A contract manufacturer runs many small machining and assembly cells and needs a six-axis collaborative robot arm. It loads machines, hands parts to people and is washed down with coolant about. The company's own fitters maintain the arms, and it pays for every repair and idle hour. A failed joint must come out on site with hand tools, the stock of spares must stay small, and no cable may hang outside where it can snag.

People work within reach. The arm must notice a touch, and a single electronic fault must not defeat a stop. With the power off, the arm must hold its load, yet a fitter must be able to free each joint by hand.

This is a middle-priced product. It should cost no more than its accuracy and sealing require.

| Need | Target or limit |
|---|---|
| Payload, gripper included | 5 kg |
| Reach | 933 mm |
| Joint travel | at least 300° each way; elbow 145° |
| Joint speed | at least 150°/s |
| Repeatability | 0.03 mm |
| Mass | at most 26 kg |
| Protection | IP67 |
| Room temperature | 5 to 40 °C |
| Sinking at the tool if the supply fails at rest | at most 20 mm |
| Stand | four M8 threads, 30 mm deep, on a 136 mm circle; two 6 mm pins on the same circle |
| Tool flange | ISO 9409-1-50-4-M6 |
| Tool socket | M8, eight pins: 24 V at 1 A, two inputs, two outputs, RS-485 |
| Supply | 48 V DC, CAN bus and earth from a cabinet, in one cable |
| Volume | 800 arms a year |

The designer's answer:

**What the shoulder and wrist must hold**

The second joint, J2, decides the arm. With the wrist turned for the longest lever, the tool face lies 425 + 385 + √(123² + 100²) = 969 mm from J2. The payload takes 5 × 9.81 × 0.969 = 48 N m there. The links bring this to about 120 N m, an estimate still to be tested. At J4 the payload takes 5 × 9.81 × 0.159 = 7.8 N m, and about 11 N m with the links.

**Layout and joints**

1. **The arm hangs on one side.** A fork round the upper arm would be stiffer, but the arm would meet its column and lose the 300° of travel. Carried 146 mm to one side, the upper tube passes the foot with 146 − 44 − 75 = 27 mm to spare. At the supply connector only 7 mm is left, too little for its cable's plug, so the connector must move. The elbow brings the forearm back by the same 146 mm, over the base. Centre distances of 425, 385 and 123 mm give the 933 mm reach.

2. **Two joint sizes, three of each.** One size would simplify the spares further. But large motors and gears at the wrist weigh 1.64 kg more per joint and add 1.64 × 9.81 × (0.81 + 0.81 + 0.93) = 41 N m at J2, more than its drive can hold. Six sizes would fill the spares shelf. Each module is a T: output at one end, electronics under a cap at the other, and a branch at the side.

3. **Strain wave gears.** One arcminute of play in a planetary gear would move the tool 0.28 mm, against 0.03 mm allowed. I buy hat-type reducers of sizes 25 and 14 with their crossed roller bearings, which carry the link loads. With the flexspline fixed, the ratio is 101.

| | Large joints | Small joints |
|---|---|---|
| Frameless motor, rated | 1.6 N m | 0.25 N m |
| At the joint, × 101 × 0.8 | 129 N m | 20 N m, held to 14 by the reducer |
| Needed | about 120 N m | about 11 N m |

   At 180°/s the rotor turns at 30 × 101 = 3,030 rpm; the motors are rated for 3,100.

4. **Two encoders a joint, untouched by the cap.** The output encoder has 19 bits, a step of 2π × 969 / 2¹⁹ = 0.012 mm at the tool. The cap stands on three steel pillars of its own, so a hand on it does not bend the encoder posts.

**Holding without power**

5. **A pin brake with a slipping star wheel.** A friction brake with the same discs would need a magnet that pulls 180 N for as long as the arm works. Here a solenoid holds a 7 mm pin down against a 1.3 N spring. Without current the pin rises between six spring-steel arms.

6. **The clutch protects the gear.** A wave spring squeezes the star between two linings. The large one slips at 2 × 0.3 × 180 N × 15 mm = 1.6 N m, or about 162 N m at the joint. That holds the arm and limits the shock. Shims set it on a torque tester.

7. **The rotor is parked on the pin.** It is free for up to 50° between arms, 0.5° at the joint. At every ordinary stop the drive creeps until an arm rests on the pin, and only then is power cut.

**Joining the links**

8. **Radial clamp screws.** Axial M5 heads outside the 118 mm barrel would need a flange of 118 + 2 × 9.5 = 137 mm. Instead a spigot enters a neck, and radial screws, reached with a straight driver, draw the neck tight. The large neck is slit into 16 jaws. If all the screw force reached the spigot, it would hold 16 × 6,000 × 0.15 × 0.05 = 720 N m. The jaws' stiffness takes some of it, so I count on 470 N m, against an estimated 360 N m in the hardest stop. The elbow's smaller neck holds 300 N m; its share of that stop must be worked out, and the neck enlarged if that is more. A dowel sets the angle, an O-ring below the screw holes seals, and a rubber band covers the heads.

9. **Aluminium tubes.** The upper tube is 88 mm across with a 3 mm wall, turned down to 2 mm at its bonded ends. There 360 N m gives 360,000 × 43 / 466,000 = 33 MPa. 6061-T6 bears far more; the diameter is there for stiffness.

**Wires, heat and water**

10. **Everything runs through the middle.** Two power wires and a CAN pair go from board to board through hollow shafts. Grommets at both ends of each shaft let the wires twist over its length. Each way has its own slim, keyed plug, so finished leads can be threaded.

11. **Boards in the joints.** Each drive board has a controller and an independent supervisor, each with its own switch in series with the brake coil. In the large joints an aluminium block carries the bridge's heat to the motor cover.

12. **Seals.** Lip seals close the outputs, O-rings the ten seams, foam gaskets and soft light rings the caps, and bonded silicone boots the holes over the brake rods.

**Making 800 arms a year**

- Housings and elbow: A356 gravity die castings. Sand cores form the hollow insides; bores and seats are machined.
- Cap sleeves and lids: A380 die castings, 2,400 sleeves of each size a year. The button lid shares the small lid's die, with another insert for its top.
- Base, tool end, collars, adapters and motor covers: turned 6061-T6. Output flanges: 7075-T6, hard anodised for the seal lip.
- Spiders, star wheels, washers and spoke plates: laser-cut, so their outlines need no tools.
- Heat block: sawn from an extruded 6063-T6 section.
- Bought: reducers, motors, encoders, solenoids, bearings, seals, boots, standoffs, plugs and screws.

**Building and repairing**

1. Bond the stator into the housing. Build gear, rotor and bearings on the bench and insert them from the output end.
2. Fit the output flange with its tube, then the motor cover with the brake pin. Stack the clutch and set its slip.
3. Stack encoders, drive board, tube bearing and spoke plate on the posts.
4. Bond the arm tubes in a jig that aligns the dowel holes, and a boot into each lid.
5. Join the modules from the base outward, threading the leads at each seam. Plug in, close the caps and calibrate.

To change a joint, a fitter opens the caps, unplugs the leads, slides two bands aside and undoes two rings of screws. The gear stays closed.

**Check against the brief**

- Payload: to be tested. By estimate the arm holds 5 kg with the load's centre at the flange face, but a gripper puts that centre further out. J2 has less than a tenth in hand, so a long gripper means a lighter load.
- Reach: met, 933 mm.
- Travel: met at the joints, 360° each way and 145° at the elbow. A column under the foot blocks the elbow when the upper arm points straight down, so J2's full travel needs a stand that leaves this space free, and a supply connector moved out of the arm's way. The elbow could turn 165°, but there the wrist meets the shoulder. Controller and supervisor therefore each stop the arm while 100 mm is left between the two, the gap that ISO 13854 gives for a hand. At 145°, with the wrist in line with the forearm, J2 and J4 stand √(425² + 385² − 2 × 425 × 385 × cos 35°) = 247 mm apart. The shoulder's cap takes 105 mm of this and the wrist 42 mm, which just leaves the 100 mm. With J5's cap or the tool toward the shoulder, the elbow stops short of 145°; the buyer must say whether any cell needs that.
- Speed: met, 180°/s, but near people no part of the arm may pass 0.25 m/s, which is 15°/s at J2 when outstretched.
- Repeatability: to be tested.
- Mass: met, about 23 kg.
- IP67: to be tested. Oil in the coolant swells the EPDM seam bands, so they must become nitrile.
- Temperature: to be tested. At constant rated torque a housing may run 35 K over the room, too hot to lean on. In a 40 °C room that is 75 °C, which burns, so the drives pause the program and rest the arm on its brakes before a housing passes 50 °C. ISO 13732-1 puts the burn threshold for a minute's touch at 51 °C. That costs output on hot days: at 40 °C only 10 of the 35 K are left, enough for about √(10 / 35) = 53% of the rated torque on average. This stays open: if the buyer's cycles need more, the housings need more cooling surface.
- Holding with the power off: to be tested. J2's clutch slips at about 162 N m, against about 120 N m needed.
- Sinking: missed by estimate, at about 32 mm. A pin that starts under an arm of its star lets the rotor turn a full 60° pitch, so J2, J3 and J4 give 10.0 + 5.6 + 1.6 = 17 mm. J2's clutch then slips until it has stopped the fall. The load drives the fall with 120 N m, and with the gear's loss the clutch has 202 − 120 = 82 N m to stop it, which adds 10.0 × 120 / 82 = 15 mm. The star needs more arms, and then a test.
- Stand, tool flange, tool socket and supply: met, with four M8 bolts 25 mm into the stand and two 6 mm pin holes on 136 mm, four M6 threads on 50 mm, eight pins, and one supply connector.
- No outside cables: met along the arm. Only the supply cable at the foot and the gripper's own lead are outside.
- Repair with hand tools and few spares: met; the time is to be tested. The ten seams have 124 screws. Three spare joints cover the arm: a large one, a small one and J6, whose board has other sockets.
- Freeing by hand: met, without tools. A finger presses a silicone boot in each lid, and under it the rod that pushes the brake pin down. Under a closed lid the rod would be three screws away, which is slow if someone is trapped. The boot lies in a pocket, so that a hand leaning on the lid doesn't free the joint. In the small lids the pocket is 13.8 mm wide, and the pin is clear once the finger is 3.1 mm down. A fingertip 16 mm across sinks 8 − √(8² − 6.9²) = 4.0 mm. The arm must be held meanwhile, as it sinks.
- Noticing a touch: to be tested. There is no torque sensor; motor current and encoders must show it.
- Single fault: two channels are provided; to be tested.
- Cost: not costed.
- Volume: the processes suit 800 a year.

The brake is the tightest compromise. If power fails at full speed, J2 may slide about 45° while lowering. The hardest stop, about 360 N m, comes close to the 369 N m that the reducer bears for a moment. The star's arms also work near their elastic limit. All three need tests before release. Near people controller and supervisor each hold every part of the arm to 0.25 m/s, the reduced speed of ISO 10218-1, until contact tests allow more. Outstretched, J2 then turns at 0.25 / 0.969 = 0.26 rad/s, or 15°/s, which cuts the slide to about 45 × (15 / 180)² = 0.3°, besides the drop onto the star's next arm. Full speed then needs a fence or a scanner, which the buyer has yet to be asked about.

The limits on speed, heat and folding are settings in the controller, the drives and their supervisors. Each guards people, so I release no arm without them.

design.py (build123d, millimetres) builds the pieces and their assembly, and ends with product, the parts list, where each made piece names the folder of its shop programs. Its other words: bodies: what moves as one, the first standing still; joins: how the copies of a body hold; joints: a tree, each at 0 in the pose drawn; stops: copies that meet at the end of a range; couples: gears, screws, belts and cables; followers: pushed along until they touch; springs: their two ends; cables: drawn only; order: each copy with the way it comes from, and how far; show: about six seconds of the product at work; stands: false if it is held, hung or bolted down; mounted: what a wall, door or bench holds; yearly: how many are made in a year; spec: the ratings, loads, sizes and flows of such a product; drives: what moves each axis; tools: tool points with their payload. Part 1 of 3:

FILE: design.py
"""Six-axis collaborative arm, 5 kg, reach 933: three large and three small joint modules, two tubes and an elbow bend."""

import math
from functools import cache

from build123d import *


# ---------------------------------------------------------------- arm
UPPER_ARM, FOREARM = 425, 385
POSE = (194, 45, -90, -135, 110, -105)  # J1 to J6
RATIO = 101  # 200 and 202 teeth, flexspline fixed

# ---------------------------------------------------------------- shop standards
PITCH = {2: 0.4, 2.5: 0.45, 3: 0.5, 4: 0.7, 5: 0.8, 6: 1, 8: 1, 16: 1.5}  # M8 and M16 are fine threads, for connectors
TAP_DRILL = {2: 1.6, 2.5: 2.05, 3: 2.5, 4: 3.3, 5: 4.2, 6: 5, 8: 7, 16: 14.5}
CLEARANCE = {2.5: 2.9, 3: 3.4, 4: 4.5, 5: 5.5, 8: 9}
COUNTERBORE = {3: 6.2, 4: 8}
BUTTON_HEADS = {2.5: (4.7, 1.4, 1.5), 3: (5.7, 1.65, 2), 4: (7.6, 2.2, 2.5), 5: (9.5, 2.75, 3)}  # ISO 7380: diameter, height, key
LEAD = 0.5  # lead-in chamfer
EDGE, FINE_EDGE = 0.3, 0.1  # broken edge, and one that meets a narrow shoulder
SLIP = 0.04  # on the diameter, off the shaft
PRESS, BEARING_PLAY, GEAR_PLAY, FREE_PLAY = 0.04, 0.02, 0.01, 0.3  # on the diameter
BOND = 0.1  # on the diameter, for adhesive
RUN_GAP = 0.5  # between parts that turn against each other

# ---------------------------------------------------------------- seams
# A neck with a bore takes the next part's spigot; a dowel clocks it, an O-ring seals it and a band covers the screws.
# The screws draw the neck tight onto the spigot, so that friction carries the load; their threads are blind, so no water passes the O-ring.
# The large necks and the elbow's are slit into one clamp jaw for each screw. At the loosest fit and a friction of 0.15 they hold 470 and 300 N m.
# The O-ring seats in a smaller bore under the screw holes, and passes these untouched.
LEDGE = 4  # the spigot stops this far under the face
LEDGE_WALL = 6
LAND_PLAY = 0.1  # on the diameter, beside the O-ring
SEAL_STEP, SEAL_TOP, SEAL_LEAD_ANGLE = 0.75, -0.4, 20  # a cone leads from the bore down into the O-ring's seat
SEAL_LEAD = SEAL_STEP / math.tan(math.radians(SEAL_LEAD_ANGLE))
BAND_STRETCH = 0.022  # the band is moulded so much under its neck
CORD, GROOVE_WIDTH, GROOVE_DEPTH, GROOVE_Z = 1.5, 2.15, 1.25, -1.9
DOWEL_LENGTH, DOWEL_PROUD = 8, 4
SLIT, SLIT_FLOOR = 2.4, 1  # the slits end over the O-ring's seat
SEAT_CORNER = 2.5  # of the milled seats for the screw heads


class LargeSeam:
    outside, width = 118, 10
    neck, bore, play, opening, spigot_bore = 113, 100, 0.07, 80, 72
    screws, head_seat = 16, 53.5  # radial for a straight driver
    screw, screw_length, screw_z, slit = 5, 12, 4.9, True  # class 10.9, 6 kN each
    dowel, dowel_r, dowel_angle = 4, 44.5, 7.5


class ElbowSeam(LargeSeam):
    outside = 103
    neck, bore, play, opening, spigot_bore = 98, 85, 0.06, 66, 57
    screws, head_seat, dowel_r = 12, 46, 37


class SmallSeam:
    outside, width = 80, 9
    neck, bore, play, opening, spigot_bore = 76, 64, 0.04, 48, 40
    screws, head_seat = 8, 35.5  # radial for a straight driver
    screw, screw_length, screw_z, slit = 4, 10, 4.25, False  # class 10.9, 4 kN each
    dowel, dowel_r, dowel_angle = 3, 27, 11.25


# ---------------------------------------------------------------- joint modules
# A module's origin is where its axis crosses that of its branch: the cap is at +z, the output at -z, the branch at +x.
SLANT, BLEND, BRANCH_STEP = 22, 7, 0.2
CAST_FILLET = 2.5
# The cap is screwed to three steel pillars that stand on the motor cover and touch nothing else.
# Encoders and drive board have posts of their own beside them, so that a hand on the cap does not move the joint's zero.
PILLAR_ANGLES = (60, 180, 300)
PILLAR, PILLAR_STUD, PILLAR_ROOM = 52, 6, 0.6  # the room is in the drive board's notches
HARNESS_ANGLE, MOTOR_ANGLE, BRAKE_ANGLE = NOTCH_ANGLES = (0, 120, 240)
COVER_SCREW_ANGLES = (30, 90, 150, 210, 270, 330)
NOTCH_WIDTH, PLUG_NOTCH_WIDTH, SLOT_WIDTH = 11, 15, 10  # the harness plugs pass their notch
GASKET, GASKET_SQUEEZE, RING_BEAD = 2, 1, 0.3  # closed-cell foam and a soft ring, both drawn free
CAP_GAP, SKIRT_PLAY = 0.8, 0.2  # the bead reaches down round the gasket as a skirt, and keeps it on the slant
BEAD_PROUD, BEAD_LAND, BEAD_HEIGHT = 1.5, 3, 8
CAP_WALL, CAP_TAPER, OUTER_DRAFT, INNER_DRAFT = 2.2, 0.4, 0.7, 1.3  # draft for the die
LUG_WIDTH, LUG_THICKNESS, LUG_DEPTH, LUG_PLAY, TAB_ARC = 7, 1.4, 2.5, 0.4, 24
RING_HEIGHT, LID_HEIGHT, BADGE_DEPTH, BADGE_CORNER = 2.5, 10, 0.5, 5
POCKET_FLARE, POCKET_DRAFT = 10, 4
BUTTON_CIRCLE, BEZEL_D, BEZEL, KNOB_D, KNOB, RAISED_KNOB = 10.5, 16, 1.2, 9, 1.6, 4
BUTTON_THREAD, BUTTON_PITCH, BUTTON_HOLE, BUTTON_DEPTH, BUTTON_NUT = 12, 0.75, 12.2, 7.5, 14

# Heights over the motor cover's top face
LIP, WAVE = 1, 1  # the lip over the rear bearing, and the spring under the front one
STAR_Z, STAR, STAR_ARMS, STAR_SHORT, ARM_TIP = 5, 1.21, 6, 1.8, 2  # the arms end so far short of the pin's axis
LINING, CLUTCH_WASHER, CLUTCH_WAVE, SHIM, FLAT_ANGLES = 0.8, 0.91, 1.4, 1.2, (30, 210)
HUB_TOP, CLUTCH_TOP = STAR_Z - LINING - CLUTCH_WASHER, STAR_Z + STAR + LINING + CLUTCH_WASHER
PIN_D, PIN_LENGTH, PIN_PLAY, PIN_TOP, PIN_STROKE = 7, 12, 0.08, 4.1, 3  # pressing the guide in takes up 0.03 of the play
GUIDE_D, GUIDE_FLANGE_D, GUIDE_TOP, GUIDE_FLOOR, GUIDE_WALL, GUIDE_VENT = 9, 10.5, 3.5, -9.5, 1, 2
SPRING_D, SPRING_WIRE, SPRING_COILS, SPRING_FREE, SPRING_FITTED, SPRING_HOLE = 4.2, 0.35, 8, 14, 10, 4.5
SOLENOID_D, SOLENOID_Z, SOLENOID_FLANGE, BRAKE_LEG, BRAKE_SPAN, BRAKE_SCREW, RELEASE_ROD = 10, 8, 2, 20, 24, 2.5, 33
# A boot in the lid covers the release rod, which ends level with the boot's seat and rises into it by the pin's stroke
BOOT_HOLE, BOOT_D, BOOT, BOOT_ROOM, RELEASE_FLOOR, RELEASE_WALL = 8.8, 11.2, 5.5, 3.5, 3, 1.6
ARMATURE_D, ARMATURE_Z, ARMATURE = 5, 12, 6
LOW_POST, SHORT_POST, MIDDLE_POST, STACK_SCREW = 18, 6, 10, 12
BOARD, SPOKE_PLATE, AIR_GAP, ENCODER_HUB = 1.6, 0.91, 0.8, 3.5
SPIDER, SPIDER_WALL, TUBE_BEARING = 3.04, 4, 4
SET_SCREW, SET_SCREW_LENGTH, CONE_SCREW_LENGTH, CROSS_HOLE, HUB_WALL = 2, 3, 4, 1.5, 3.5  # in the encoders' hubs
SLEEVE_WALL, SLEEVE_COLLAR, GROMMET, GROMMET_LIP = 0.6, 1.2, 6, 0.8
DRIVE_Z = LOW_POST + BOARD + SHORT_POST
READER_Z = DRIVE_Z + BOARD + MIDDLE_POST
SPOKE_Z = READER_Z + BOARD + SPIDER

# In the large joints a block takes the bridge's heat from a soft pad under the drive board down to the motor cover
HEAT_ANGLE, HEAT_LENGTH, HEAT_SCREW_SPAN, HEAT_SCREW, HEAT_SCREW_LENGTH = 94, 34, 24, 3, 25
HEAT_FOOT_R, HEAT_FOOT, HEAT_KNEE, HEAT_SEAT, HEAT_CORNER = 47.5, 6, 12, 19, 0.5
SHELF_R, SHELF_WIDTH, SHELF, SHELF_WEB = 26, 15, 2.6, 3.5
PAD, PAD_SQUEEZE, PAD_MARGIN = 1.5, 0.5, 0.5  # drawn free
SHELF_TOP = DRIVE_Z - PAD + PAD_SQUEEZE


class Large:
    seam = LargeSeam
    r, end, rim, top, lid_edge, badge, pocket_r, release_r = 59, 68, 36, 91, 9, 58, 4, 7.5
    wall, keel = 4, 56
    floor, bulkhead, sleeve_r, sleeve_top = -29, 10, 43, 19
    bore, rim_play, seal_width = 110, 0.08, 6
    reducer_d, spline_d, hat_top, ring_top, ring_bottom, spline_bottom = 110, 85, -32, -35, -55, -66
    fixed_r, fixed_screws, output_r, output_screws = 51, 12, 38.5, 16  # hat-type reducer size 25
    screw, fixed_screw, output_screw = 4, 35, 30
    cup_d, cup_wall, hat_bore, race_r = 61.3, 0.6, 88, 43.5
    cam_d, cam_lift, cam_width = 45.2, 0.3, 9
    stator_d, stack_bottom, stack_top, end_turn, winding_d = 72, -20, 11, 6, 67
    rotor_d, rotor_seat, seal_seat, shaft_seal_d, shaft_seal_width, shaft_bore = 42, 28, 30, 40, 5, 20
    bearing, journal, bearing_d, bearing_width, inner_ring_d = "6805", 25, 37, 7, 28.8
    shaft_end, inner_seal_d, inner_seal_width = 24, 32, 4
    flange_top, flange_boss, tube_d, tube_foot, tube_lead, tube_seat, tube_bore = -60.5, 5, 19.05, 17.5, 0.3, 17, 15
    tube_bearing, tube_bearing_d = "6703", 23
    cover_top, cover_r, cover_screw_r, cover_screw_length = 28, 52.8, 38.5, 16
    clutch_d, lining_d, shim_d, clip_groove, clip, flat = 40, 35, 35, 23.9, 1.2, 1
    arm_root, arm_fillet, arm_window = 10, 7, ((20, 5), (32, 1.5))  # radius and width of the window's two ends
    wave_bore, wave_d, wave_strip, wave_free, wave_rate = 26, 34, 0.6, 2.4, 180  # N a mm
    post, post_r, post_turn, post_flats, cap_screw_length, lid_floor = 3, 49, -12, 5.5, 10, 4
    pin_r, encoder_r, board_r, plug_r, lead_r = 45, 36, 53, 45, 49
    eye_d, meander = 14, 2


class Small:
    seam = SmallSeam
    r, end, rim, top, lid_edge, badge, pocket_r, release_r = 40, 57, 26, 74, 8, 34, 3.2, 6.5
    wall, keel = 3.5, 18
    floor, bulkhead, sleeve_r, sleeve_top = -23, 7, 30, 7
    bore, rim_play, seal_width = 72, 0.04, 5
    reducer_d, spline_d, hat_top, ring_top, ring_bottom, spline_bottom = 70, 50, -26, -28, -43, -50
    fixed_r, fixed_screws, output_r, output_screws = 32, 8, 22, 8  # hat-type reducer size 14
    screw, fixed_screw, output_screw = 3, 25, 30
    cup_d, cup_wall, hat_bore, race_r = 35.6, 0.4, 56, 27
    cam_d, cam_lift, cam_width = 25, 0.2, 6
    stator_d, stack_bottom, stack_top, end_turn, winding_d = 50, -17, 1, 4, 46
    rotor_d, rotor_seat, seal_seat, shaft_seal_d, shaft_seal_width, shaft_bore = 29, 19, 22, 28, 4, 13.5
    bearing, journal, bearing_d, bearing_width, inner_ring_d = "6803", 17, 26, 5, 19.9
    shaft_end, inner_seal_d, inner_seal_width = 16, 22, 3
    flange_top, flange_boss, tube_d, tube_foot, tube_lead, tube_seat, tube_bore = -47.5, 0, 12.7, 11.6, 0.2, 12, 10
    tube_bearing, tube_bearing_d = "6701", 18
    cover_top, cover_r, cover_screw_r, cover_screw_length = 13, 35.5, 26.75, 10
    clutch_d, lining_d, shim_d, clip_groove, clip, flat = 28, 23, 24, 16.2, 1, 0.7
    arm_root, arm_fillet, arm_window = 5, 5, ()
    wave_bore, wave_d, wave_strip, wave_free, wave_rate = 18, 23, 0.35, 2.1, 68  # N a mm
    post, post_r, post_turn, post_flats, cap_screw_length, lid_floor = 2.5, 32.5, 12, 4.5, 8, 3
    pin_r, encoder_r, board_r, plug_r, lead_r = 29, 22.5, 35.8, 29.8, 33
    eye_d, meander = 9.4, 1.2


for s in (Large, Small):
    s.room_r = s.r - s.wall
    s.step_d = s.winding_d + 1  # the shoulder that the stator stops on, and the motor cover's pilot
    s.slot_z, s.lead_z = s.stack_top - 0.5, s.stack_top + 2.5
    s.spigot_tip = -(s.end + s.seam.width + LEDGE)
    s.output_seat = s.spigot_tip + s.screw + 1.5  # under the heads of the output screws
    s.cam_bottom = s.spline_bottom + 1.5
    s.front_bearing = s.spline_bottom - s.bearing_width
    s.rear_bearing = s.cover_top - LIP - s.bearing_width
    s.spring_seat = s.front_bearing - WAVE
    s.tube_shoulder = s.spring_seat - s.inner_seal_width
    s.tube_bottom = s.spigot_tip - s.flange_boss
    s.shim_z = s.cover_top + CLUTCH_TOP + CLUTCH_WAVE
    s.clip_z = s.shim_z + SHIM
    s.flat_z = s.cover_top + HUB_TOP - 0.3
    s.shaft_top = s.cover_top + LOW_POST - AIR_GAP
    s.tube_top = s.cover_top + READER_Z + TUBE_BEARING - 0.5
    s.motor_hub, s.output_hub = (s.cover_top + z - AIR_GAP - BOARD - ENCODER_HUB for z in (LOW_POST, READER_Z))
    s.sleeve_mouth = s.cover_top + SPOKE_Z + SPOKE_PLATE + SLEEVE_COLLAR
    s.lid_z = s.top - LID_HEIGHT
    s.ring_z = s.lid_z - RING_HEIGHT
    s.pillar_top = s.cover_top + PILLAR
    s.post_angles = [angle + s.post_turn for angle in PILLAR_ANGLES]
    s.cap_r = s.r - CAP_TAPER
    s.cap_bore_r = s.cap_r - CAP_WALL - 0.6

# ---------------------------------------------------------------- base
FOOT_D, FOOT_HEIGHT, CONE_TOP, BASE_HEIGHT, FOOT_BLEND = 150, 40, 85, 100, 20
BOLT_CIRCLE, BOLT_ANGLES, BOLT_SEAT, BOLT_POCKET_R, BOLT_POCKET_FLARE = 136, (45, 135, 225, 315), 25, 7.5, 22
FOOT_PIN, FOOT_PIN_DEPTH, FOOT_PIN_LOBE, FOOT_PIN_ANGLES = 6, 10, 6, (0, 180)  # H7, for the stand's round and diamond pins
BASE_BORE, BASE_ROOF, EARTH_R, EARTH_ANGLE = 110, 88, 45, 90
REBATE_D, REBATE, BOTTOM_GASKET = 116.4, 1.2, 1.8  # a ring of closed-cell foam inside the plate's screws, drawn free
RECESS_R, RECESS_DEPTH, RECESS_LOBE, RECESS_CORNER, BOTTOM_PLATE, PLATE_PLAY = 71, 4.5, 9, 3.5, 1.52, 0.3
PLATE_SCREW_R, PLATE_THREAD, PLATE_SCREW_ANGLES = 65, 6, [a + side * 25 for a in BOLT_ANGLES for side in (-1, 1)]
INLET_Z, INLET_ANGLE, INLET_THREAD, INLET_FACE, INLET_SPOT = 15, 90, 16, 74, 21

# ---------------------------------------------------------------- links
UPPER_TUBE_D, UPPER_FLARE, UPPER_COLLAR = 88, 30, 35  # flare and collar end, from the housing's face
FORE_TUBE_D, FORE_FLARE, FORE_COLLAR = 80, 22, 27
FLARE_LAND, FLARE_BLEND = 4, 8
TUBE_WALL, TUBE_STEP, TUBE_START = 3, 1, 10
ADAPTER_FLANGE, ADAPTER_PLUG, ADAPTER_SEAT = 2, 20, 75
ELBOW_DROP, ELBOW_REACH, ELBOW_OUTER, ELBOW_INNER = Large.end, 69, 92, 10
ELBOW_WALL = 5
UPPER_SPAN = UPPER_ARM - 2 * Large.end
FORE_SPAN = FOREARM - ELBOW_REACH - Small.end

# ---------------------------------------------------------------- tool end, ISO 9409-1-50-4-M6
TOOL_BODY, TOOL_LENGTH = 27.5, 34
FLANGE_D, FLANGE_CIRCLE, FLANGE_RECESS, FLANGE_RECESS_DEPTH, FLANGE_DOWEL, FLANGE_DEPTH = 63, 50, 31.5, 6, 6, 8
FLANGE_ANGLES = (45, 135, 225, 315)
PORT_Z, PORT_THREAD, PORT_FACE, PORT_SPOT = -14, 8, 39.5, 10.5
TOOL_FLOOR, TOOL_SPACER, TOOL_BOARD_R, TOOL_SCREW_R, TOOL_THREAD, TOOL_SCREW_ANGLES = -20, 3, 23, 19.5, 4.5, (90, 180, 270)

# ---------------------------------------------------------------- plugs and wires
# The harness has a slim plug for each of its three ways, so that finished leads pass the hollow shafts one after the other.
HARNESS_SOCKET, HARNESS_PLUG, MOTOR_PLUG = (13.6, 5.2, 14), (3.8, 3.8, 14), (11.6, 5.2, 14)  # length, width, mated height
TOOL_PLUG, ENCODER_TAB, READER_TAB_ANGLE = (6.75, 3.4, 5.7), 3, 215
J6_SOCKET_R, TOOL_INLET = {"tool": 26, "buttons": 31.5}, (-8, -10)  # on the J6 board, and on the tool board
WAY_PITCH, MOTOR_PINS, PIN_HOLE = 4.3, (-3.5, 0, 3.5), 1.9  # along the socket
WAYS = (-WAY_PITCH, 0, WAY_PITCH)  # plus, the bus pair, minus
KEY, CODE_KEY, CODES = 0.4, 0.6, (-0.7, 0, 0.7)  # each way's key stands at another place along its plug, so that no plug enters a wrong way
WIRE, WIRE_PITCH, WIRE_BEND, LEAD_WIRE, LEAD_BEND, TOOL_WIRE, TOOL_PITCH, SLACK = 1.9, 2.2, 7, 1.1, 4, 1, 1.25, 1.4
# Sockets on the drive board: the notch that each stands beside, and how far round from it
SOCKETS = {"branch": (HARNESS_ANGLE, 18.5), "tube": (HARNESS_ANGLE, -15.5), "motor": (MOTOR_ANGLE, -15), "motor encoder": (MOTOR_ANGLE, 13), "thermistor": (MOTOR_ANGLE, 22),
           "output encoder": (BRAKE_ANGLE, -18.5), "buttons": (BRAKE_ANGLE, -9.9), "brake": (BRAKE_ANGLE, 13), "tool": (BRAKE_ANGLE, 24)}
ENCODER_LEADS = ("motor encoder", "output encoder")
SIGNAL_LEADS = (*ENCODER_LEADS, "brake", "thermistor")
# JST SH: each pin-out has its own number of poles. The brake's 48 V socket is the narrowest, so that no other plug enters it.
SIGNAL_POLES = {"brake": 2, "thermistor": 3, **dict.fromkeys(ENCODER_LEADS, 4), "buttons": 5}
SIGNAL_PLUGS = {lead: (poles + 2, 3.4, 6.3) for lead, poles in SIGNAL_POLES.items()}
BUTTON_LOOP_R, BUTTON_LOOP_Z, BUTTON_LOOP_PITCH, BUTTON_LOOP_ANGLES, BUTTON_WIRE_PITCH = 28, 58.6, 1.3, (30, 15, -90), 1.5  # each lead joins the loop at its angle
# The tool connector's eight wires end in two plugs that pass the core of its thread, one after the other, before it is screwed in.
# They wait outside the well, in a notch of the tool board, until that is screwed down; their spare length then lies over it.
PORT_WIRE, PORT_PITCH, PORT_BEND, PORT_NOTCH_WIDTH, PORT_NOTCH_DEPTH, PORT_RISE, PORT_LOOP = 0.8, 1, 2.4, 8, 4, 20.5, (11, 15)


class PowerLead:
    poles, socket, plug, at, layer = 5, (7, 3.4, 6.3), (6, 2.8, 6.3), (-15, -7), 1


class LineLead:
    poles, socket, plug, at, layer = 3, (5, 3.4, 6.3), (4, 2.8, 6.3), (-6, 7), 0


UP, DOWN = (Align.CENTER, Align.CENTER, Align.MIN), (Align.CENTER, Align.CENTER, Align.MAX)


# ================================================================ helpers
def polar(r, angle, z=0.0):
    return Vector(r * math.cos(math.radians(angle)), r * math.sin(math.radians(angle)), z)


def tan(angle):
    return math.tan(math.radians(angle))


def spaced(count, start=0.0):
    return [start + 360 * k / count for k in range(count)]


def lift(z):
    return [Pos(0, 0, z)]


def facing_up(r, angles, z):
    return [Rot(0, 0, a) * Pos(r, 0, z) for a in angles]


def facing_down(r, angles, z):
    return [place * Rot(180, 0, 0) for place in facing_up(r, angles, z)]


def facing_out(r, angles, z):
    return [place * Rot(0, 90, 0) for place in facing_up(r, angles, z)]


def section(*corners, plane=Plane.XZ):
    """A closed outline through (radius, z); a third number is that corner's chamfer or, if negative, its radius."""
    with BuildSketch(plane) as sketch:
        Polygon(*[c[:2] for c in corners], align=None)
        for u, v, *edge in corners:
            if any(edge):
                corner = sketch.vertices().sort_by_distance((u, v, 0))[0]
                chamfer(corner, edge[0]) if edge[0] > 0 else fillet(corner, -edge[0])
    return sketch.sketch


def ring_section(inside, outside, bottom, top, edge=EDGE):
    return section((inside / 2, bottom, edge), (outside / 2, bottom, edge), (outside / 2, top, edge), (inside / 2, top, edge))


def holes(places, d, depth, above=0.0):
    with Locations(*[place * Pos(0, 0, above) for place in places]):
        Cylinder(d / 2, depth + above, align=DOWN, mode=Mode.SUBTRACT)


def blind_threads(places, d, depth):
    holes(places, d, depth)
    holes(places, TAP_DRILL[d], depth + 2 * PITCH[d])


def open_slot(centre, radius, flare, length):
    """A round-ended pocket that widens toward +x."""
    touch = Vector(centre, 0) + polar(radius, 90 + flare)
    mouth = touch + polar(length, flare)
    with BuildSketch() as sketch:
        with BuildLine():
            ThreePointArc(touch, (centre - radius, 0), (touch.X, -touch.Y))
            Polyline(touch, mouth, (mouth.X, -mouth.Y), (touch.X, -touch.Y))
        make_face()
    return sketch.sketch


def tapered_slot(wide, narrow):
    """Between two round ends on the x axis, each given as (x, width)."""
    (x0, d0), (x1, d1) = wide, narrow
    angle = math.degrees(math.acos((d0 - d1) / 2 / (x1 - x0)))
    (a, b), (c, d) = ([Vector(x, 0) + polar(width / 2, side * angle) for side in (1, -1)] for x, width in (wide, narrow))
    with BuildSketch() as sketch:
        with BuildLine():
            ThreePointArc(a, (x0 - d0 / 2, 0), b)
            Line(b, d)
            ThreePointArc(d, (x1 + d1 / 2, 0), c)
            Line(c, a)
        make_face()
    return sketch.sketch


def notches(inner_r, angles, corner=2.5, width=None):
    with BuildSketch() as sketch:
        for angle in angles:
            with Locations(*facing_up(inner_r + 15, [angle], 0)):
                RectangleRounded(30, width or (PLUG_NOTCH_WIDTH if angle == HARNESS_ANGLE else NOTCH_WIDTH), corner)
    return sketch.sketch


# ================================================================ seams
def neck_height(seam):
    return seam.width - RUN_GAP


def seam_screw_places(seam, r):
    return facing_out(r, seam_screw_angles(seam), seam.screw_z)


def dowel_place(seam):
    return facing_up(seam.dowel_r, [seam.dowel_angle], -LEDGE)[0]


def head_seat_outline(seam):
    with BuildSketch() as sketch:
        with Locations((seam.head_seat + 4, 0)):
            RectangleRounded(8, BUTTON_HEADS[seam.screw][0] + 2 * SEAT_CORNER, SEAT_CORNER)
    return sketch.sketch


def seam_screw_angles(seam):
    return spaced(seam.screws, 180 / seam.screws)


def spigot_r(seam):
    return (seam.bore - seam.play) / 2


def seal_r(seam):
    return seam.bore / 2 - SEAL_STEP


def add_socket(seam, at):
    """Neck, stepped bore, screw seats and holes, slits and dowel hole on the face `at`."""
    top, r, seal = neck_height(seam), seam.bore / 2, seal_r(seam)
    revolve(at * section((0, 0), (seam.neck / 2, 0), (seam.neck / 2, top), (0, top)), Axis(at))
    revolve(at * section((0, -LEDGE), (seal, -LEDGE), (seal, SEAL_TOP), (r, SEAL_TOP + SEAL_LEAD), (r, top - LEAD), (r + LEAD, top), (0, top)), Axis(at), mode=Mode.SUBTRACT)
    extrude([(at * place * head_seat_outline(seam)).face() for place in facing_up(0, seam_screw_angles(seam), 0)], amount=top, mode=Mode.SUBTRACT)
    holes([at * place for place in seam_screw_places(seam, seam.head_seat)], CLEARANCE[seam.screw], seam.head_seat - r + 1)
    if seam.slit:
        with Locations(*[at * place for place in facing_up(seal, spaced(seam.screws), SLIT_FLOOR)]):
            Box(seam.outside / 2 - seal, SLIT, top, align=(Align.MIN, Align.CENTER, Align.MIN), mode=Mode.SUBTRACT)
    holes([at * dowel_place(seam)], seam.dowel - 0.02, DOWEL_LENGTH - DOWEL_PROUD)


def spigot_corners(seam, z=0.0):
    """From the spigot's tip up past its O-ring groove to its full diameter; z is the height of the socket's face."""
    land, root = seal_r(seam) - LAND_PLAY / 2, seal_r(seam) - GROOVE_DEPTH
    low, high = z + GROOVE_Z - GROOVE_WIDTH / 2, z + GROOVE_Z + GROOVE_WIDTH / 2
    return [(land, z - LEDGE, LEAD), (land, low), (root, low), (root, high), (land, high), (land, z), (spigot_r(seam), z + SEAL_LEAD)]


def spigot_thread_depth(seam):
    return seam.screw_length - (seam.head_seat - seam.bore / 2) + 1.5 * PITCH[seam.screw]


def add_spigot_holes(seam, at=Location()):
    blind_threads([at * place for place in seam_screw_places(seam, seam.bore / 2)], seam.screw, spigot_thread_depth(seam))
    holes([at * dowel_place(seam) * Rot(180, 0, 0)], seam.dowel + 0.03, DOWEL_PROUD + 1)


@cache
def make_seam_band(seam):  # its inside as moulded, not as stretched
    with BuildPart() as band:
        inside, outside, top = seam.neck / 2 * (1 - BAND_STRETCH), seam.outside / 2 - 0.4, neck_height(seam)
        revolve(section((inside, 0), (outside, 0, -0.8), (outside, top, -0.8), (inside, top)), Axis.Z)
    return band.part


# ================================================================ housing
def branch_face(s):
    return Pos(s.end, 0, 0) * Rot(0, 90, 0)


def slant_plane(z):
    return Plane(origin=(0, 0, z), x_dir=(1, 0, tan(SLANT)), z_dir=(-tan(SLANT), 0, 1))


def slant_oval(r, z):
    with BuildSketch(slant_plane(z)) as sketch:
        Ellipse(r / math.cos(math.radians(SLANT)), r)
    return sketch.sketch


@cache
def housing_skin(s):
    """Barrel and branch, blended, longer than the housing at all three ends."""
    with BuildPart() as skin:
        Cylinder(s.r, 2 * s.top + 20, rotation=(0, 0, 180))
        with BuildSketch(Plane.YZ):
            Circle(s.r - BRANCH_STEP)
        extrude(amount=s.end + 20)
        fillet(skin.edges().filter_by(GeomType.BSPLINE), BLEND)
    return skin.part


@cache
def housing_room(s):
    """The cored room round the stator sleeve and in the branch."""
    deck, back = s.floor + s.bulkhead, s.end - LEDGE - LEDGE_WALL
    with BuildPart() as room:
        with BuildSketch(Plane.YZ):
            Circle(s.room_r - 0.5)
        extrude(amount=back)
        revolve(section((0, -s.top), (s.r, -s.top), (s.r, deck + CAST_FILLET), (s.room_r - 1, deck + CAST_FILLET), (s.room_r - 1, s.top), (0, s.top)), Axis.Z, mode=Mode.SUBTRACT)
        with Locations((0, 0, deck + CAST_FILLET)):
            Box(4 * s.r, s.keel, s.r, align=DOWN, mode=Mode.SUBTRACT)
        revolve(section((0, s.sleeve_top), (s.sleeve_r, s.sleeve_top), (s.sleeve_r, deck, -CAST_FILLET), (s.room_r, deck, -CAST_FILLET), (s.room_r, s.top), (0, s.top)), Axis.Z)
        with BuildSketch(Plane.YZ.offset(back)):
            Circle(s.seam.opening / 2)
        extrude(amount=LEDGE_WALL + 2)
    return room.part


def fixed_screw_angles(s):
    return spaced(s.fixed_screws, 180 / s.fixed_screws)


def reducer_seat(s):
    """Where the output seal is larger than the reducer, the bore steps down to centre it."""
    return [(s.bore / 2, s.ring_bottom), (s.reducer_d / 2, s.ring_bottom, LEAD)] if s.bore > s.reducer_d else []


def cover_thread_depth(s):
    return s.cover_screw_length - (s.cover_top - s.sleeve_top) + 1.5 * PITCH[s.post]


@cache
def make_housing(s):
    with BuildPart() as housing:
        add(housing_skin(s))
        split(bisect_by=slant_plane(s.rim), keep=Keep.BOTTOM)
        split(bisect_by=Plane.XY.offset(-s.end), keep=Keep.TOP)
        split(bisect_by=Plane.YZ.offset(s.end), keep=Keep.BOTTOM)
        add_socket(s.seam, branch_face(s))
        add(housing_room(s), mode=Mode.SUBTRACT)
        with Locations((0, 0, s.sleeve_top)):
            Cylinder(s.sleeve_r, CAST_FILLET, align=DOWN)
        # Reducer bore, stator seat and its shoulder
        revolve(section((0, -s.end), (s.bore / 2 + LEAD, -s.end), (s.bore / 2, LEAD - s.end), *reducer_seat(s), (s.reducer_d / 2, s.floor), (s.stator_d / 2 + LEAD, s.floor),
                        (s.stator_d / 2, s.floor + LEAD), (s.stator_d / 2, s.stack_top), (s.step_d / 2, s.stack_top), (s.step_d / 2, s.sleeve_top + 1), (0, s.sleeve_top + 1)), Axis.Z, mode=Mode.SUBTRACT)
        holes(facing_down(s.fixed_r, fixed_screw_angles(s), s.floor), s.screw, s.bulkhead + CAST_FILLET)
        blind_threads(facing_up(s.cover_screw_r, COVER_SCREW_ANGLES, s.sleeve_top), s.post, cover_thread_depth(s))
        # Slots for the motor leads and the brake pin's guide
        with Locations(*facing_up((s.sleeve_r + s.step_d / 2) / 2 - 1, (MOTOR_ANGLE, BRAKE_ANGLE), s.slot_z)):
            Box(s.sleeve_r - s.step_d / 2 + 3, SLOT_WIDTH, s.sleeve_top - s.slot_z, align=UP, mode=Mode.SUBTRACT)
    return housing.part


# ================================================================ cap
@cache
def make_cap_gasket(s):
    with BuildPart() as gasket:
        with BuildSketch():
            for r, mode in ((s.r, Mode.ADD), (s.room_r + 0.3, Mode.SUBTRACT)):
                Ellipse(r / math.cos(math.radians(SLANT)), r, mode=mode)
        extrude(amount=GASKET + GASKET_SQUEEZE)
    return gasket.part


def over_rim(s, gap):
    return s.rim + gap / math.cos(math.radians(SLANT))


@cache
def sleeve_bore(s, stock=0.0):
    with BuildPart() as bore:
        Cone(s.cap_bore_r + s.ring_z * tan(INNER_DRAFT), s.cap_bore_r - stock * tan(INNER_DRAFT), s.ring_z + stock, align=UP)
    return bore.part


@cache
def gasket_room(s):
    with BuildPart() as room:
        loft([slant_oval(s.r + 2 * SKIRT_PLAY, over_rim(s, 0)), slant_oval(s.r + SKIRT_PLAY, over_rim(s, GASKET))], ruled=True)
    return room.part


@cache
def make_cap_sleeve(s, stock=0.0):
    """`stock` is what the casting has to spare on its top edge."""
    skirt, seat, height = over_rim(s, CAP_GAP), over_rim(s, GASKET), s.ring_z + stock
    with BuildPart() as sleeve:
        Cone(s.cap_r + s.ring_z * tan(OUTER_DRAFT), s.cap_r - stock * tan(OUTER_DRAFT), height, align=UP)
        split(bisect_by=slant_plane(skirt + 1), keep=Keep.TOP)
        loft([slant_oval(s.r + BEAD_PROUD, skirt), slant_oval(s.r + BEAD_PROUD - 0.1, skirt + BEAD_LAND), slant_oval(s.r - 1.5, skirt + BEAD_HEIGHT)], ruled=True)
        add(sleeve_bore(s, stock), mode=Mode.SUBTRACT)
        # Three ribs end in lugs that centre it in the housing
        outer, feet = s.room_r - LUG_PLAY, {angle: seat + polar(s.room_r, angle).X * tan(SLANT) for angle in NOTCH_ANGLES}
        inner, arc = outer - LUG_THICKNESS, math.degrees((LUG_WIDTH - 0.2) / outer)
        for angle, foot in feet.items():
            loft([section((inner - lean, -LUG_WIDTH / 2 - lean), (s.cap_r - 1, -LUG_WIDTH / 2 - lean), (s.cap_r - 1, LUG_WIDTH / 2 + lean), (inner - lean, LUG_WIDTH / 2 + lean),
                          plane=Plane.XY.offset(z).rotated((0, 0, angle))) for z, lean in ((foot - 3, 0), (height, (height - foot + 3) * tan(INNER_DRAFT)))])
        split(bisect_by=slant_plane(skirt), keep=Keep.TOP)
        add(gasket_room(s), mode=Mode.SUBTRACT)
        for angle, foot in feet.items():
            tip = foot - GASKET - LUG_DEPTH
            lug = section((inner + 0.15, tip), (outer - 0.4, tip), (outer, tip + 1), (outer, foot + 2), (inner + 0.1, foot + 2))
            revolve(Rot(0, 0, angle - arc / 2) * lug, Axis.Z, arc)
    return sleeve.part


@cache
def make_light_ring(s):
    """Translucent silicone; a bead on each face seals it to sleeve and lid."""
    middle = s.cap_r - CAP_WALL / 2
    lower = [(s.cap_bore_r, 0), (middle - 0.9, 0), (middle - 0.4, -RING_BEAD), (middle + 0.4, -RING_BEAD), (middle + 0.9, 0), (s.cap_r + 0.2, 0)]
    with BuildPart() as ring:
        revolve(section(*lower, *[(r, RING_HEIGHT - z) for r, z in lower[::-1]]), Axis.Z)
    return ring.part


def release_place(s):
    """The boot's seat in the lid, over the brake's release rod."""
    return facing_up(s.pin_r, [BRAKE_ANGLE], s.pillar_top + RELEASE_FLOOR)[0]


def lid_section(s, wall=0.0):
    r = s.cap_r - wall
    return section((0, s.lid_z), (r, s.lid_z), (r - (LID_HEIGHT - wall) * tan(3), s.top - wall, wall - s.lid_edge), (0, s.top - wall))


@cache
def lid_pockets(s):
    seat = s.pillar_top + s.lid_floor
    with BuildPart() as pockets:
        for place in facing_up(0, PILLAR_ANGLES, seat):
            extrude(place * open_slot(s.post_r, s.pocket_r - 0.3, POCKET_FLARE, 15), amount=s.top - seat + 1, taper=-POCKET_DRAFT)
    return pockets.part


@cache
def lid_shell(s):
    with BuildPart() as bosses:
        for place in facing_up(0, PILLAR_ANGLES, s.pillar_top):
            extrude(place * open_slot(s.post_r, s.pocket_r + 1.7, POCKET_FLARE, 15), amount=s.top - s.pillar_top, taper=-POCKET_DRAFT)
        for place in facing_up(0, [BRAKE_ANGLE], s.pillar_top):
            extrude(place * open_slot(s.pin_r, s.release_r + RELEASE_WALL, POCKET_FLARE, 15), amount=s.top - s.pillar_top, taper=-POCKET_DRAFT)
        # Tabs centre the light ring and the sleeve
        tab = section((s.cap_bore_r - 1.6, s.ring_z - 1.5), (s.cap_r, s.ring_z - 1.5), (s.cap_r, s.top), (s.cap_bore_r - 2, s.top))
        for angle in PILLAR_ANGLES:
            revolve(Rot(0, 0, angle - TAB_ARC / 2) * tab, Axis.Z, TAB_ARC)
        revolve(section((0, s.ring_z - 2), (s.cap_bore_r - 0.5, s.ring_z - 2), (s.cap_bore_r - 0.15, s.ring_z), (s.cap_bore_r - 0.1, s.lid_z), (s.cap_r - 1, s.lid_z),
                        (s.cap_r - 1.4, s.top - 1, 1 - s.lid_edge), (0, s.top - 1)), Axis.Z, mode=Mode.INTERSECT)
    with BuildPart() as lid:
        revolve(lid_section(s), Axis.Z)
        revolve(lid_section(s, CAP_WALL), Axis.Z, mode=Mode.SUBTRACT)
        add(bosses.part)
        add(lid_pockets(s), mode=Mode.SUBTRACT)
        # A round pocket for a fingertip, and the boot's hole in its floor
        depth = s.top - s.pillar_top - RELEASE_FLOOR + 1
        with Locations(release_place(s)):
            Cone(s.release_r, s.release_r + depth * tan(POCKET_DRAFT), depth, align=UP, mode=Mode.SUBTRACT)
        holes([release_place(s)], BOOT_HOLE, RELEASE_FLOOR)
        with Locations(*facing_up(s.post_r, PILLAR_ANGLES, s.pillar_top)):
            Cone(CLEARANCE[s.post] / 2 + 0.25, CLEARANCE[s.post] / 2, s.lid_floor, align=UP, mode=Mode.SUBTRACT)
    return lid.part


@cache
def make_lid(s):
    with BuildPart() as lid:
        add(lid_shell(s))
        with BuildSketch(Plane.XY.offset(s.top)):
            RectangleRounded(s.badge, s.badge, BADGE_CORNER)
        extrude(amount=-BADGE_DEPTH, taper=20, mode=Mode.SUBTRACT)
    return lid.part


def button_places():
    return facing_up(BUTTON_CIRCLE, NOTCH_ANGLES, Small.top)


@cache
def make_button_lid():
    with BuildPart() as lid:
        add(lid_shell(Small))
        holes(button_places(), BUTTON_HOLE, CAP_WALL)
    return lid.part


# ================================================================ drive train
def oval(d, lift):
    """Four arcs, d + 2 lift along x and d - 2 lift along y."""
    major, minor = d / 2 + lift, d / 2 - lift
    shift = 2 * lift / (2 - math.sqrt(2))
    knee = Vector(shift, 0) + polar(major - shift, 45)
    with BuildSketch() as sketch:
        with BuildLine():
            for way in (1, -1):
                ThreePointArc((way * knee.X, -way * knee.Y), (way * major, 0), knee * way)
                ThreePointArc(knee * way, (0, way * minor), (-way * knee.X, way * knee.Y))
        make_face()
    return sketch.sketch


def clip_groove_width(s):
    return s.clip + 0.1


def flats_outline(s, play=0.0):
    """What the two flats take off the rear journal."""
    with BuildSketch() as sketch:
        with Locations(*facing_up(s.journal / 2 - s.flat + play, FLAT_ANGLES, 0)):
            Rectangle(2, s.journal / 2, align=(Align.MIN, Align.CENTER))
    return sketch.sketch


@cache
def make_rotor_shaft(s):  # the reducer's input: hardened, with cam, journals (k5) and seal seats ground in one clamping
    journal, seat, seal, bore, end = s.journal / 2, s.rotor_seat / 2, s.seal_seat / 2, s.shaft_bore / 2, s.shaft_end / 2
    collar, groove, tip = s.cam_d / 2 + 1.5, s.clip_z + s.clip - clip_groove_width(s), s.tube_shoulder + RUN_GAP
    with BuildPart() as shaft:
        revolve(section((bore, tip, EDGE), (end, tip, LEAD), (end, s.front_bearing), (journal, s.front_bearing, EDGE), (journal, s.spline_bottom), (seat, s.spline_bottom),
                        (seat, s.cam_bottom - 1), (collar, s.cam_bottom - 1), (collar, s.cam_bottom), (seal, s.cam_bottom), (seal, s.stack_bottom, LEAD), (seat - BOND / 2, s.stack_bottom),
                        (seat - BOND / 2, s.rear_bearing, EDGE), (journal, s.rear_bearing), (journal, groove), (s.clip_groove / 2, groove),
                        (s.clip_groove / 2, groove + clip_groove_width(s)), (journal, groove + clip_groove_width(s)), (journal, s.shaft_top - BOARD, FINE_EDGE), (end, s.shaft_top - BOARD),
                        (end, s.shaft_top, LEAD), (bore, s.shaft_top, EDGE)), Axis.Z)
        extrude(Pos(0, 0, s.flat_z) * flats_outline(s), amount=s.shaft_top - s.flat_z, mode=Mode.SUBTRACT)
        with BuildSketch(Plane.XY.offset(s.cam_bottom)):
            add(oval(s.cam_d, s.cam_lift))
            Circle(bore + 1, mode=Mode.SUBTRACT)
        extrude(amount=s.cam_width)
    return shaft.part


def reducer_r(s):
    """The reducer and its adapter plate are centred by their rims in the housing's bore."""
    return (s.reducer_d - s.rim_play) / 2


def adapter_faces(s):
    """Lower spigot's end and upper spigot's end."""
    return (s.hat_top + s.ring_top) / 2, s.stack_bottom - s.end_turn - RUN_GAP


@cache
def make_adapter_plate(s):
    bottom, top = adapter_faces(s)
    lower, upper, seal, bore = (s.hat_bore - FREE_PLAY) / 2, (s.stator_d - FREE_PLAY) / 2, s.shaft_seal_d / 2, s.seal_seat / 2 + 1
    with BuildPart() as plate:
        revolve(section((bore, bottom), (lower, bottom, EDGE), (lower, s.hat_top), (reducer_r(s), s.hat_top, EDGE), (reducer_r(s), s.floor, EDGE), (upper, s.floor),
                        (upper, top, EDGE), (seal, top, LEAD), (seal, top - s.shaft_seal_width), (bore, top - s.shaft_seal_width)), Axis.Z)
        holes(facing_up(s.fixed_r, fixed_screw_angles(s), s.floor), CLEARANCE[s.screw], s.floor - s.hat_top)
    return plate.part


def output_screw_places(s, z):
    return facing_down(s.output_r, spaced(s.output_screws), z)


@cache
def make_output_flange(s):  # its seats for the circular spline, the bearing, the seal and the tube are fine-bored in one chucking
    face, tube, boss = s.spigot_tip + LEDGE, (s.tube_foot - PRESS) / 2, s.tube_foot / 2 + 4
    hub = [(tube, s.tube_bottom), (boss, s.tube_bottom, LEAD), (boss, s.spigot_tip)] if s.flange_boss else [(tube, s.spigot_tip)]
    seat, seal = (s.bearing_d + GEAR_PLAY) / 2, s.inner_seal_d / 2
    with BuildPart() as flange:
        revolve(section(*hub, *spigot_corners(s.seam, face), (spigot_r(s.seam), s.flange_top, 0.8), (s.spline_d / 2, s.flange_top, LEAD), (s.spline_d / 2, s.spline_bottom),
                        (seat, s.spline_bottom, LEAD), (seat, s.spring_seat), (seal, s.spring_seat, EDGE), (seal, s.tube_shoulder), (tube, s.tube_shoulder, s.tube_lead)), Axis.Z)
        holes(output_screw_places(s, s.spigot_tip), COUNTERBORE[s.screw], s.output_seat - s.spigot_tip)
        holes(output_screw_places(s, s.spigot_tip), CLEARANCE[s.screw], s.spline_bottom - s.spigot_tip)
        add_spigot_holes(s.seam, Pos(0, 0, face))
    return flange.part


def cross_hole_place(s):
    """The output encoder's cone screw seats here, so that its disc always goes back to the same angle. It comes in over the motor notch, clear of the release rod."""
    return facing_out(s.tube_seat / 2, [MOTOR_ANGLE], s.output_hub + ENCODER_HUB / 2)[0]


@cache
def make_output_tube(s):
    bore, foot, seat, body = s.tube_bore / 2, s.tube_foot / 2, s.tube_seat / 2, s.tube_d / 2
    with BuildPart() as tube:
        revolve(section((bore, s.tube_bottom, EDGE), (foot, s.tube_bottom, EDGE), (foot, s.tube_shoulder), (body, s.tube_shoulder), (body, s.output_hub), (seat, s.output_hub),
                        (seat, s.tube_top, EDGE), (bore, s.tube_top, EDGE)), Axis.Z)
        holes([cross_hole_place(s)], CROSS_HOLE, seat - bore + 0.5)
    return tube.part


def brake_place(s):
    return facing_up(s.pin_r, [BRAKE_ANGLE], s.cover_top)[0]


def brake_leg_places(s):
    return [brake_place(s) * Pos(0, side * BRAKE_SPAN / 2, 0) for side in (-1, 1)]


def post_places(s, height):
    return facing_up(s.post_r, s.post_angles, s.cover_top + height)


def pillar_places(s):
    return facing_up(s.post_r, PILLAR_ANGLES, s.cover_top)


HEAT_PLACE = facing_up(0, [HEAT_ANGLE], Large.cover_top)[0]


def heat_screw_places(z):
    return [Pos(HEAT_FOOT_R, side * HEAT_SCREW_SPAN / 2, z) for side in (-1, 1)]


def cover_threads(s):
    for_heat_block = [([HEAT_PLACE * place for place in heat_screw_places(0)], HEAT_SCREW)] if s is Large else []
    return [(post_places(s, 0) + pillar_places(s), s.post), (brake_leg_places(s), BRAKE_SCREW), *for_heat_block]


def cover_notch_r(s):
    return s.lead_r - 3.5


@cache
def make_motor_cover(s):
    pilot, bottom, hole = (s.step_d - SLIP) / 2, s.sleeve_top - 1.5, s.inner_ring_d / 2 + 1
    seat, thickness = (s.bearing_d + BEARING_PLAY) / 2, s.cover_top - s.sleeve_top
    with BuildPart() as cover:
        revolve(section((seat, bottom, LEAD), (pilot, bottom, LEAD), (pilot, s.sleeve_top), (s.cover_r, s.sleeve_top, EDGE), (s.cover_r, s.cover_top, EDGE),
                        (hole, s.cover_top), (hole, s.cover_top - LIP), (seat, s.cover_top - LIP)), Axis.Z)
        extrude(Pos(0, 0, s.sleeve_top) * notches(cover_notch_r(s), (HARNESS_ANGLE, MOTOR_ANGLE), 3.5), amount=thickness, mode=Mode.SUBTRACT)
        holes(facing_up(s.cover_screw_r, COVER_SCREW_ANGLES, s.cover_top), CLEARANCE[s.post], thickness)
        for places, d in cover_threads(s):
            holes(places, d, thickness)
        holes([brake_place(s)], GUIDE_D, thickness)
    return cover.part


# ================================================================ brake
# A wave spring squeezes the star wheel between two lined, keyed washers, with 180 N in the large joints and 48 in the small. Its rate is even, so shims under
# the circlip set it on a torque tester: 0.9 to 1.7 in all for a friction of 0.4 to 0.2. It slips at 1.6 and 0.29 N m, or just under. At the joint that is
# 162 and 29 N m, or 202 and 37 with the gear's loss; the hardest stop of a large joint peaks at 360, under the 369 that its reducer bears for a moment.
@cache
def make_clutch_hub(s):
    bore, neck, bottom = (s.journal + BOND) / 2, s.inner_ring_d / 2 - 0.2, -LIP
    with BuildPart() as hub:
        revolve(section((bore, bottom, EDGE), (neck, bottom), (neck, HUB_TOP - 2), (s.clutch_d / 2, HUB_TOP - 2, EDGE), (s.clutch_d / 2, HUB_TOP, EDGE), (bore, HUB_TOP, EDGE)), Axis.Z)
    return hub.part

@cache
def make_clutch_washer(s):
    with BuildPart() as washer:
        with BuildSketch():
            Circle(s.clutch_d / 2)
            Circle((s.journal + FREE_PLAY) / 2, mode=Mode.SUBTRACT)
            add(flats_outline(s, FREE_PLAY / 2))
        extrude(amount=CLUTCH_WASHER)
    return washer.part


@cache
def make_star_wheel(s):
    """Light, with tapered arms that spring: they take up its own spin when the pin catches it at full speed. Windows lighten the large one's."""
    ring, tip, angles = s.lining_d / 2, s.pin_r - STAR_SHORT, spaced(STAR_ARMS, 180 / STAR_ARMS)
    arm = section((ring - 1, -s.arm_root / 2), (tip, -ARM_TIP / 2, -0.8), (tip, ARM_TIP / 2, -0.8), (ring - 1, s.arm_root / 2), plane=Plane.XY)
    with BuildPart() as star:
        with BuildSketch() as sketch:
            Circle(ring)
            with Locations(*facing_up(0, angles, 0)):
                add(arm)
            fillet([v for v in sketch.vertices() if abs(Vector(v).length - ring) < 0.01 and v.X < ring - 0.01], s.arm_fillet)
            if s.arm_window:
                with Locations(*facing_up(0, angles, 0)):
                    add(tapered_slot(*s.arm_window), mode=Mode.SUBTRACT)
            Circle((s.journal + FREE_PLAY) / 2, mode=Mode.SUBTRACT)
        extrude(amount=STAR)
    return star.part


@cache
def make_brake_pin():
    r, hole, bottom, seat = (PIN_D - PIN_PLAY) / 2, SPRING_HOLE / 2, PIN_TOP - PIN_LENGTH, GUIDE_FLOOR + SPRING_FITTED
    with BuildPart() as pin:
        revolve(section((hole, bottom), (r, bottom, EDGE), (r, PIN_TOP, EDGE), (0, PIN_TOP), (0, seat), (hole, seat)), Axis.Z)
    return pin.part


@cache
def make_pin_guide():
    """It takes all of the pin's side load, up to just under the star wheel, and seats its spring."""
    bore, r, vent, bottom = PIN_D / 2, (GUIDE_D + PRESS) / 2, GUIDE_VENT / 2, GUIDE_FLOOR - GUIDE_WALL
    with BuildPart() as guide:
        revolve(section((vent, bottom), (r, bottom, EDGE), (r, 0), (GUIDE_FLANGE_D / 2, 0), (GUIDE_FLANGE_D / 2, GUIDE_TOP, EDGE), (bore, GUIDE_TOP, EDGE),
                        (bore, GUIDE_FLOOR), (vent, GUIDE_FLOOR)), Axis.Z)
    return guide.part


@cache
def make_brake_spring():
    with BuildPart() as spring:
        with BuildSketch():
            Circle(SPRING_D / 2)
            Circle(SPRING_D / 2 - SPRING_WIRE, mode=Mode.SUBTRACT)
        extrude(amount=SPRING_FITTED)
    return spring.part


# ================================================================ plates under the cap
def eared_disc(s, r, bore, post_holes=True):
    ear = s.post_flats / 2 + 0.4
    with BuildSketch() as sketch:
        Circle(r)
        with Locations(*facing_up(s.post_r / 2, s.post_angles, 0)):
            SlotCenterToCenter(s.post_r, 2 * ear)
        fillet([v for v in sketch.vertices() if abs(Vector(v).length - r) < 0.01 and v.X < r - 0.01], 3)
        Circle(bore / 2, mode=Mode.SUBTRACT)
        if post_holes:
            with Locations(*facing_up(s.post_r, s.post_angles, 0)):
                Circle(s.post / 2 + 0.1, mode=Mode.SUBTRACT)
    return sketch.sketch


@cache
def make_bearing_spider(s):
    """It holds the bearing at the output tube's end, which also centres the output encoder's stator."""
    bore = s.tube_bearing_d + BEARING_PLAY
    with BuildPart() as spider:
        extrude(eared_disc(s, s.tube_bearing_d / 2 + SPIDER_WALL, bore), amount=SPIDER)
        Cone(bore / 2 + EDGE, bore / 2, EDGE, align=UP, mode=Mode.SUBTRACT)
    return spider.part


@cache
def make_spoke_plate(s):
    eye, inner, w = s.eye_d / 2 + 2, s.encoder_r * 0.8, s.meander
    first = (eye + inner) / 2 - 3.5 * w
    with BuildPart() as plate:
        with BuildSketch():
            add(eared_disc(s, s.encoder_r, 2 * inner))
            Circle(eye)
            for angle in NOTCH_ANGLES:
                with Locations(Rot(0, 0, angle)):
                    with Locations(((eye + inner) / 2, 0)):
                        Rectangle(inner - eye + 2, w)
                        Rectangle(7 * w, 5 * w)
                    with Locations(*[(first + (2 * k + 1.5) * w, w * (-1) ** k) for k in range(3)]):
                        Rectangle(w, 5 * w, mode=Mode.SUBTRACT)
            Circle(s.eye_d / 2, mode=Mode.SUBTRACT)
        extrude(amount=SPOKE_PLATE)
    return plate.part


@cache
def make_drive_board(s):
    pillar_r = s.post_flats / math.sqrt(3) + PILLAR_ROOM
    with BuildPart() as board:
        with BuildSketch():
            Circle(s.board_r)
            Circle(s.tube_d / 2 + 1, mode=Mode.SUBTRACT)
            add(notches(cover_notch_r(s), [HARNESS_ANGLE]), mode=Mode.SUBTRACT)
            add(notches(s.pin_r - 3, (MOTOR_ANGLE, BRAKE_ANGLE)), mode=Mode.SUBTRACT)
            add(notches(s.post_r - pillar_r, PILLAR_ANGLES, width=2 * pillar_r), mode=Mode.SUBTRACT)
            with Locations(*facing_up(s.post_r, s.post_angles, 0)):
                Circle(s.post / 2 + 0.1, mode=Mode.SUBTRACT)
            for lead, pins in (("branch", WAYS[::2]), ("tube", WAYS[::2]), ("motor", MOTOR_PINS)):
                with Locations(*[Rot(0, 0, socket_angle(s, lead)) * Pos(s.plug_r, -along) for along in pins]):
                    Circle(PIN_HOLE / 2, mode=Mode.SUBTRACT)
        extrude(amount=BOARD)
    return board.part


def heat_block_section():
    """A foot outside the star wheel, and a web that carries the shelf in over the motor encoder."""
    inner, outer, edge, under = HEAT_FOOT_R - HEAT_FOOT / 2, HEAT_FOOT_R + HEAT_FOOT / 2, SHELF_R + SHELF_WIDTH, SHELF_TOP - SHELF
    corners = [(inner, 0), (outer, 0), (outer, HEAT_SEAT), (inner - HEAT_CORNER, HEAT_SEAT), (edge, SHELF_TOP), (SHELF_R, SHELF_TOP), (SHELF_R, under), (edge - SHELF_WEB, under), (inner, HEAT_KNEE)]
    return section(*[(r, z, -HEAT_CORNER) for r, z in corners])


@cache
def make_heat_block():
    with BuildPart() as block:
        extrude(heat_block_section(), amount=HEAT_LENGTH / 2, both=True)
        holes(heat_screw_places(HEAT_SEAT), CLEARANCE[HEAT_SCREW], HEAT_SEAT)
    return block.part


def socket_angle(s, lead):
    notch, along = SOCKETS[lead]
    return notch + math.degrees(along / s.plug_r)


def socket_r(s, lead):
    return J6_SOCKET_R.get(lead, s.plug_r)


def socket_places(s, *leads):
    return [facing_up(socket_r(s, lead), [socket_angle(s, lead)], s.cover_top + DRIVE_Z + BOARD)[0] for lead in leads]


# ================================================================ base
LOBES = ((BOLT_ANGLES, RECESS_LOBE), (FOOT_PIN_ANGLES, FOOT_PIN_LOBE))


def bottom_outline(shrink=0.0):
    with BuildSketch() as sketch:
        Circle(RECESS_R - shrink)
        for angles, r in LOBES:
            with Locations(*facing_up(BOLT_CIRCLE / 2, angles, 0)):
                Circle(r + shrink, mode=Mode.SUBTRACT)
        fillet([v for v in sketch.vertices() if abs(v.Y) > 1], RECESS_CORNER - shrink)
    return sketch.sketch


def bolt_pocket():
    return open_slot(BOLT_CIRCLE / 2, BOLT_POCKET_R, BOLT_POCKET_FLARE, 14)


@cache
def make_base():
    seam = LargeSeam
    with BuildPart() as base:
        revolve(section((BASE_BORE / 2, 0), (FOOT_D / 2, 0, LEAD), (FOOT_D / 2, FOOT_HEIGHT, -FOOT_BLEND), (Large.r, CONE_TOP, -5), (Large.r, BASE_HEIGHT, LEAD), (seam.opening / 2, BASE_HEIGHT),
                        (seam.opening / 2, BASE_ROOF), (Large.r - 7, BASE_ROOF, -2), (Large.r - 7, CONE_TOP - 5), (BASE_BORE / 2, CONE_TOP - 20)), Axis.Z)
        add_socket(seam, Pos(0, 0, BASE_HEIGHT))
        for place in facing_up(0, BOLT_ANGLES, BOLT_SEAT):
            extrude(place * bolt_pocket(), amount=CONE_TOP - BOLT_SEAT, dir=(0, 0, 1), mode=Mode.SUBTRACT)
        holes(facing_up(BOLT_CIRCLE / 2, BOLT_ANGLES, BOLT_SEAT), CLEARANCE[8], BOLT_SEAT)
        holes(facing_down(BOLT_CIRCLE / 2, FOOT_PIN_ANGLES, 0), FOOT_PIN, FOOT_PIN_DEPTH)
        extrude(bottom_outline(), amount=RECESS_DEPTH, mode=Mode.SUBTRACT)
        Cylinder(REBATE_D / 2, RECESS_DEPTH + REBATE, align=UP, mode=Mode.SUBTRACT)
        blind_threads(facing_down(PLATE_SCREW_R, PLATE_SCREW_ANGLES, RECESS_DEPTH), 3, PLATE_THREAD)
        holes(facing_down(EARTH_R, [EARTH_ANGLE], BASE_ROOF), 3, BASE_HEIGHT - LEDGE - BASE_ROOF)
        inlet = facing_out(INLET_FACE, [INLET_ANGLE], INLET_Z)
        holes(inlet, INLET_SPOT, 0, above=2)
        holes(inlet, INLET_THREAD, INLET_FACE - BASE_BORE / 2 + 2)
    return base.part


@cache
def make_bottom_plate():
    with BuildPart() as plate:
        with BuildSketch():
            add(bottom_outline(PLATE_PLAY))
            with Locations(*facing_up(PLATE_SCREW_R, PLATE_SCREW_ANGLES, 0)):
                Circle(CLEARANCE[3] / 2, mode=Mode.SUBTRACT)
        extrude(amount=BOTTOM_PLATE)
    return plate.part


@cache
def make_bottom_gasket():
    with BuildPart() as gasket:
        with BuildSketch():
            Circle(REBATE_D / 2 - 0.1)
            Circle(BASE_BORE / 2, mode=Mode.SUBTRACT)
        extrude(amount=BOTTOM_GASKET)
    return gasket.part


# ================================================================ links
def flared_collar(seam, tube_d, flare, length):
    seat = (tube_d - 2 * TUBE_STEP + BOND) / 2
    with BuildPart() as collar:
        revolve(section((seam.spigot_bore / 2, -LEDGE, LEAD), *spigot_corners(seam), (spigot_r(seam), seam.width), (seam.outside / 2, seam.width, LEAD),
                        (seam.outside / 2, seam.width + FLARE_LAND, -2), (tube_d / 2, flare, -FLARE_BLEND), (tube_d / 2, length), (seat, length, EDGE),
                        (seat, TUBE_START - RUN_GAP), (seam.spigot_bore / 2, TUBE_START - RUN_GAP)), Axis.Z)
        add_spigot_holes(seam)
    return collar.part


@cache
def make_upper_collar():
    return flared_collar(LargeSeam, UPPER_TUBE_D, UPPER_FLARE, UPPER_COLLAR)


@cache
def make_forearm_collar():
    return flared_collar(ElbowSeam, FORE_TUBE_D, FORE_FLARE, FORE_COLLAR)


@cache
def make_upper_tube():
    r, far = UPPER_TUBE_D / 2, UPPER_SPAN
    with BuildPart() as tube:
        revolve(section((r - TUBE_WALL, TUBE_START), (r - TUBE_STEP, TUBE_START, LEAD), (r - TUBE_STEP, UPPER_COLLAR), (r, UPPER_COLLAR), (r, far - UPPER_COLLAR),
                        (r - TUBE_STEP, far - UPPER_COLLAR), (r - TUBE_STEP, far - TUBE_START, LEAD), (r - TUBE_WALL, far - TUBE_START)), Axis.Z)
    return tube.part
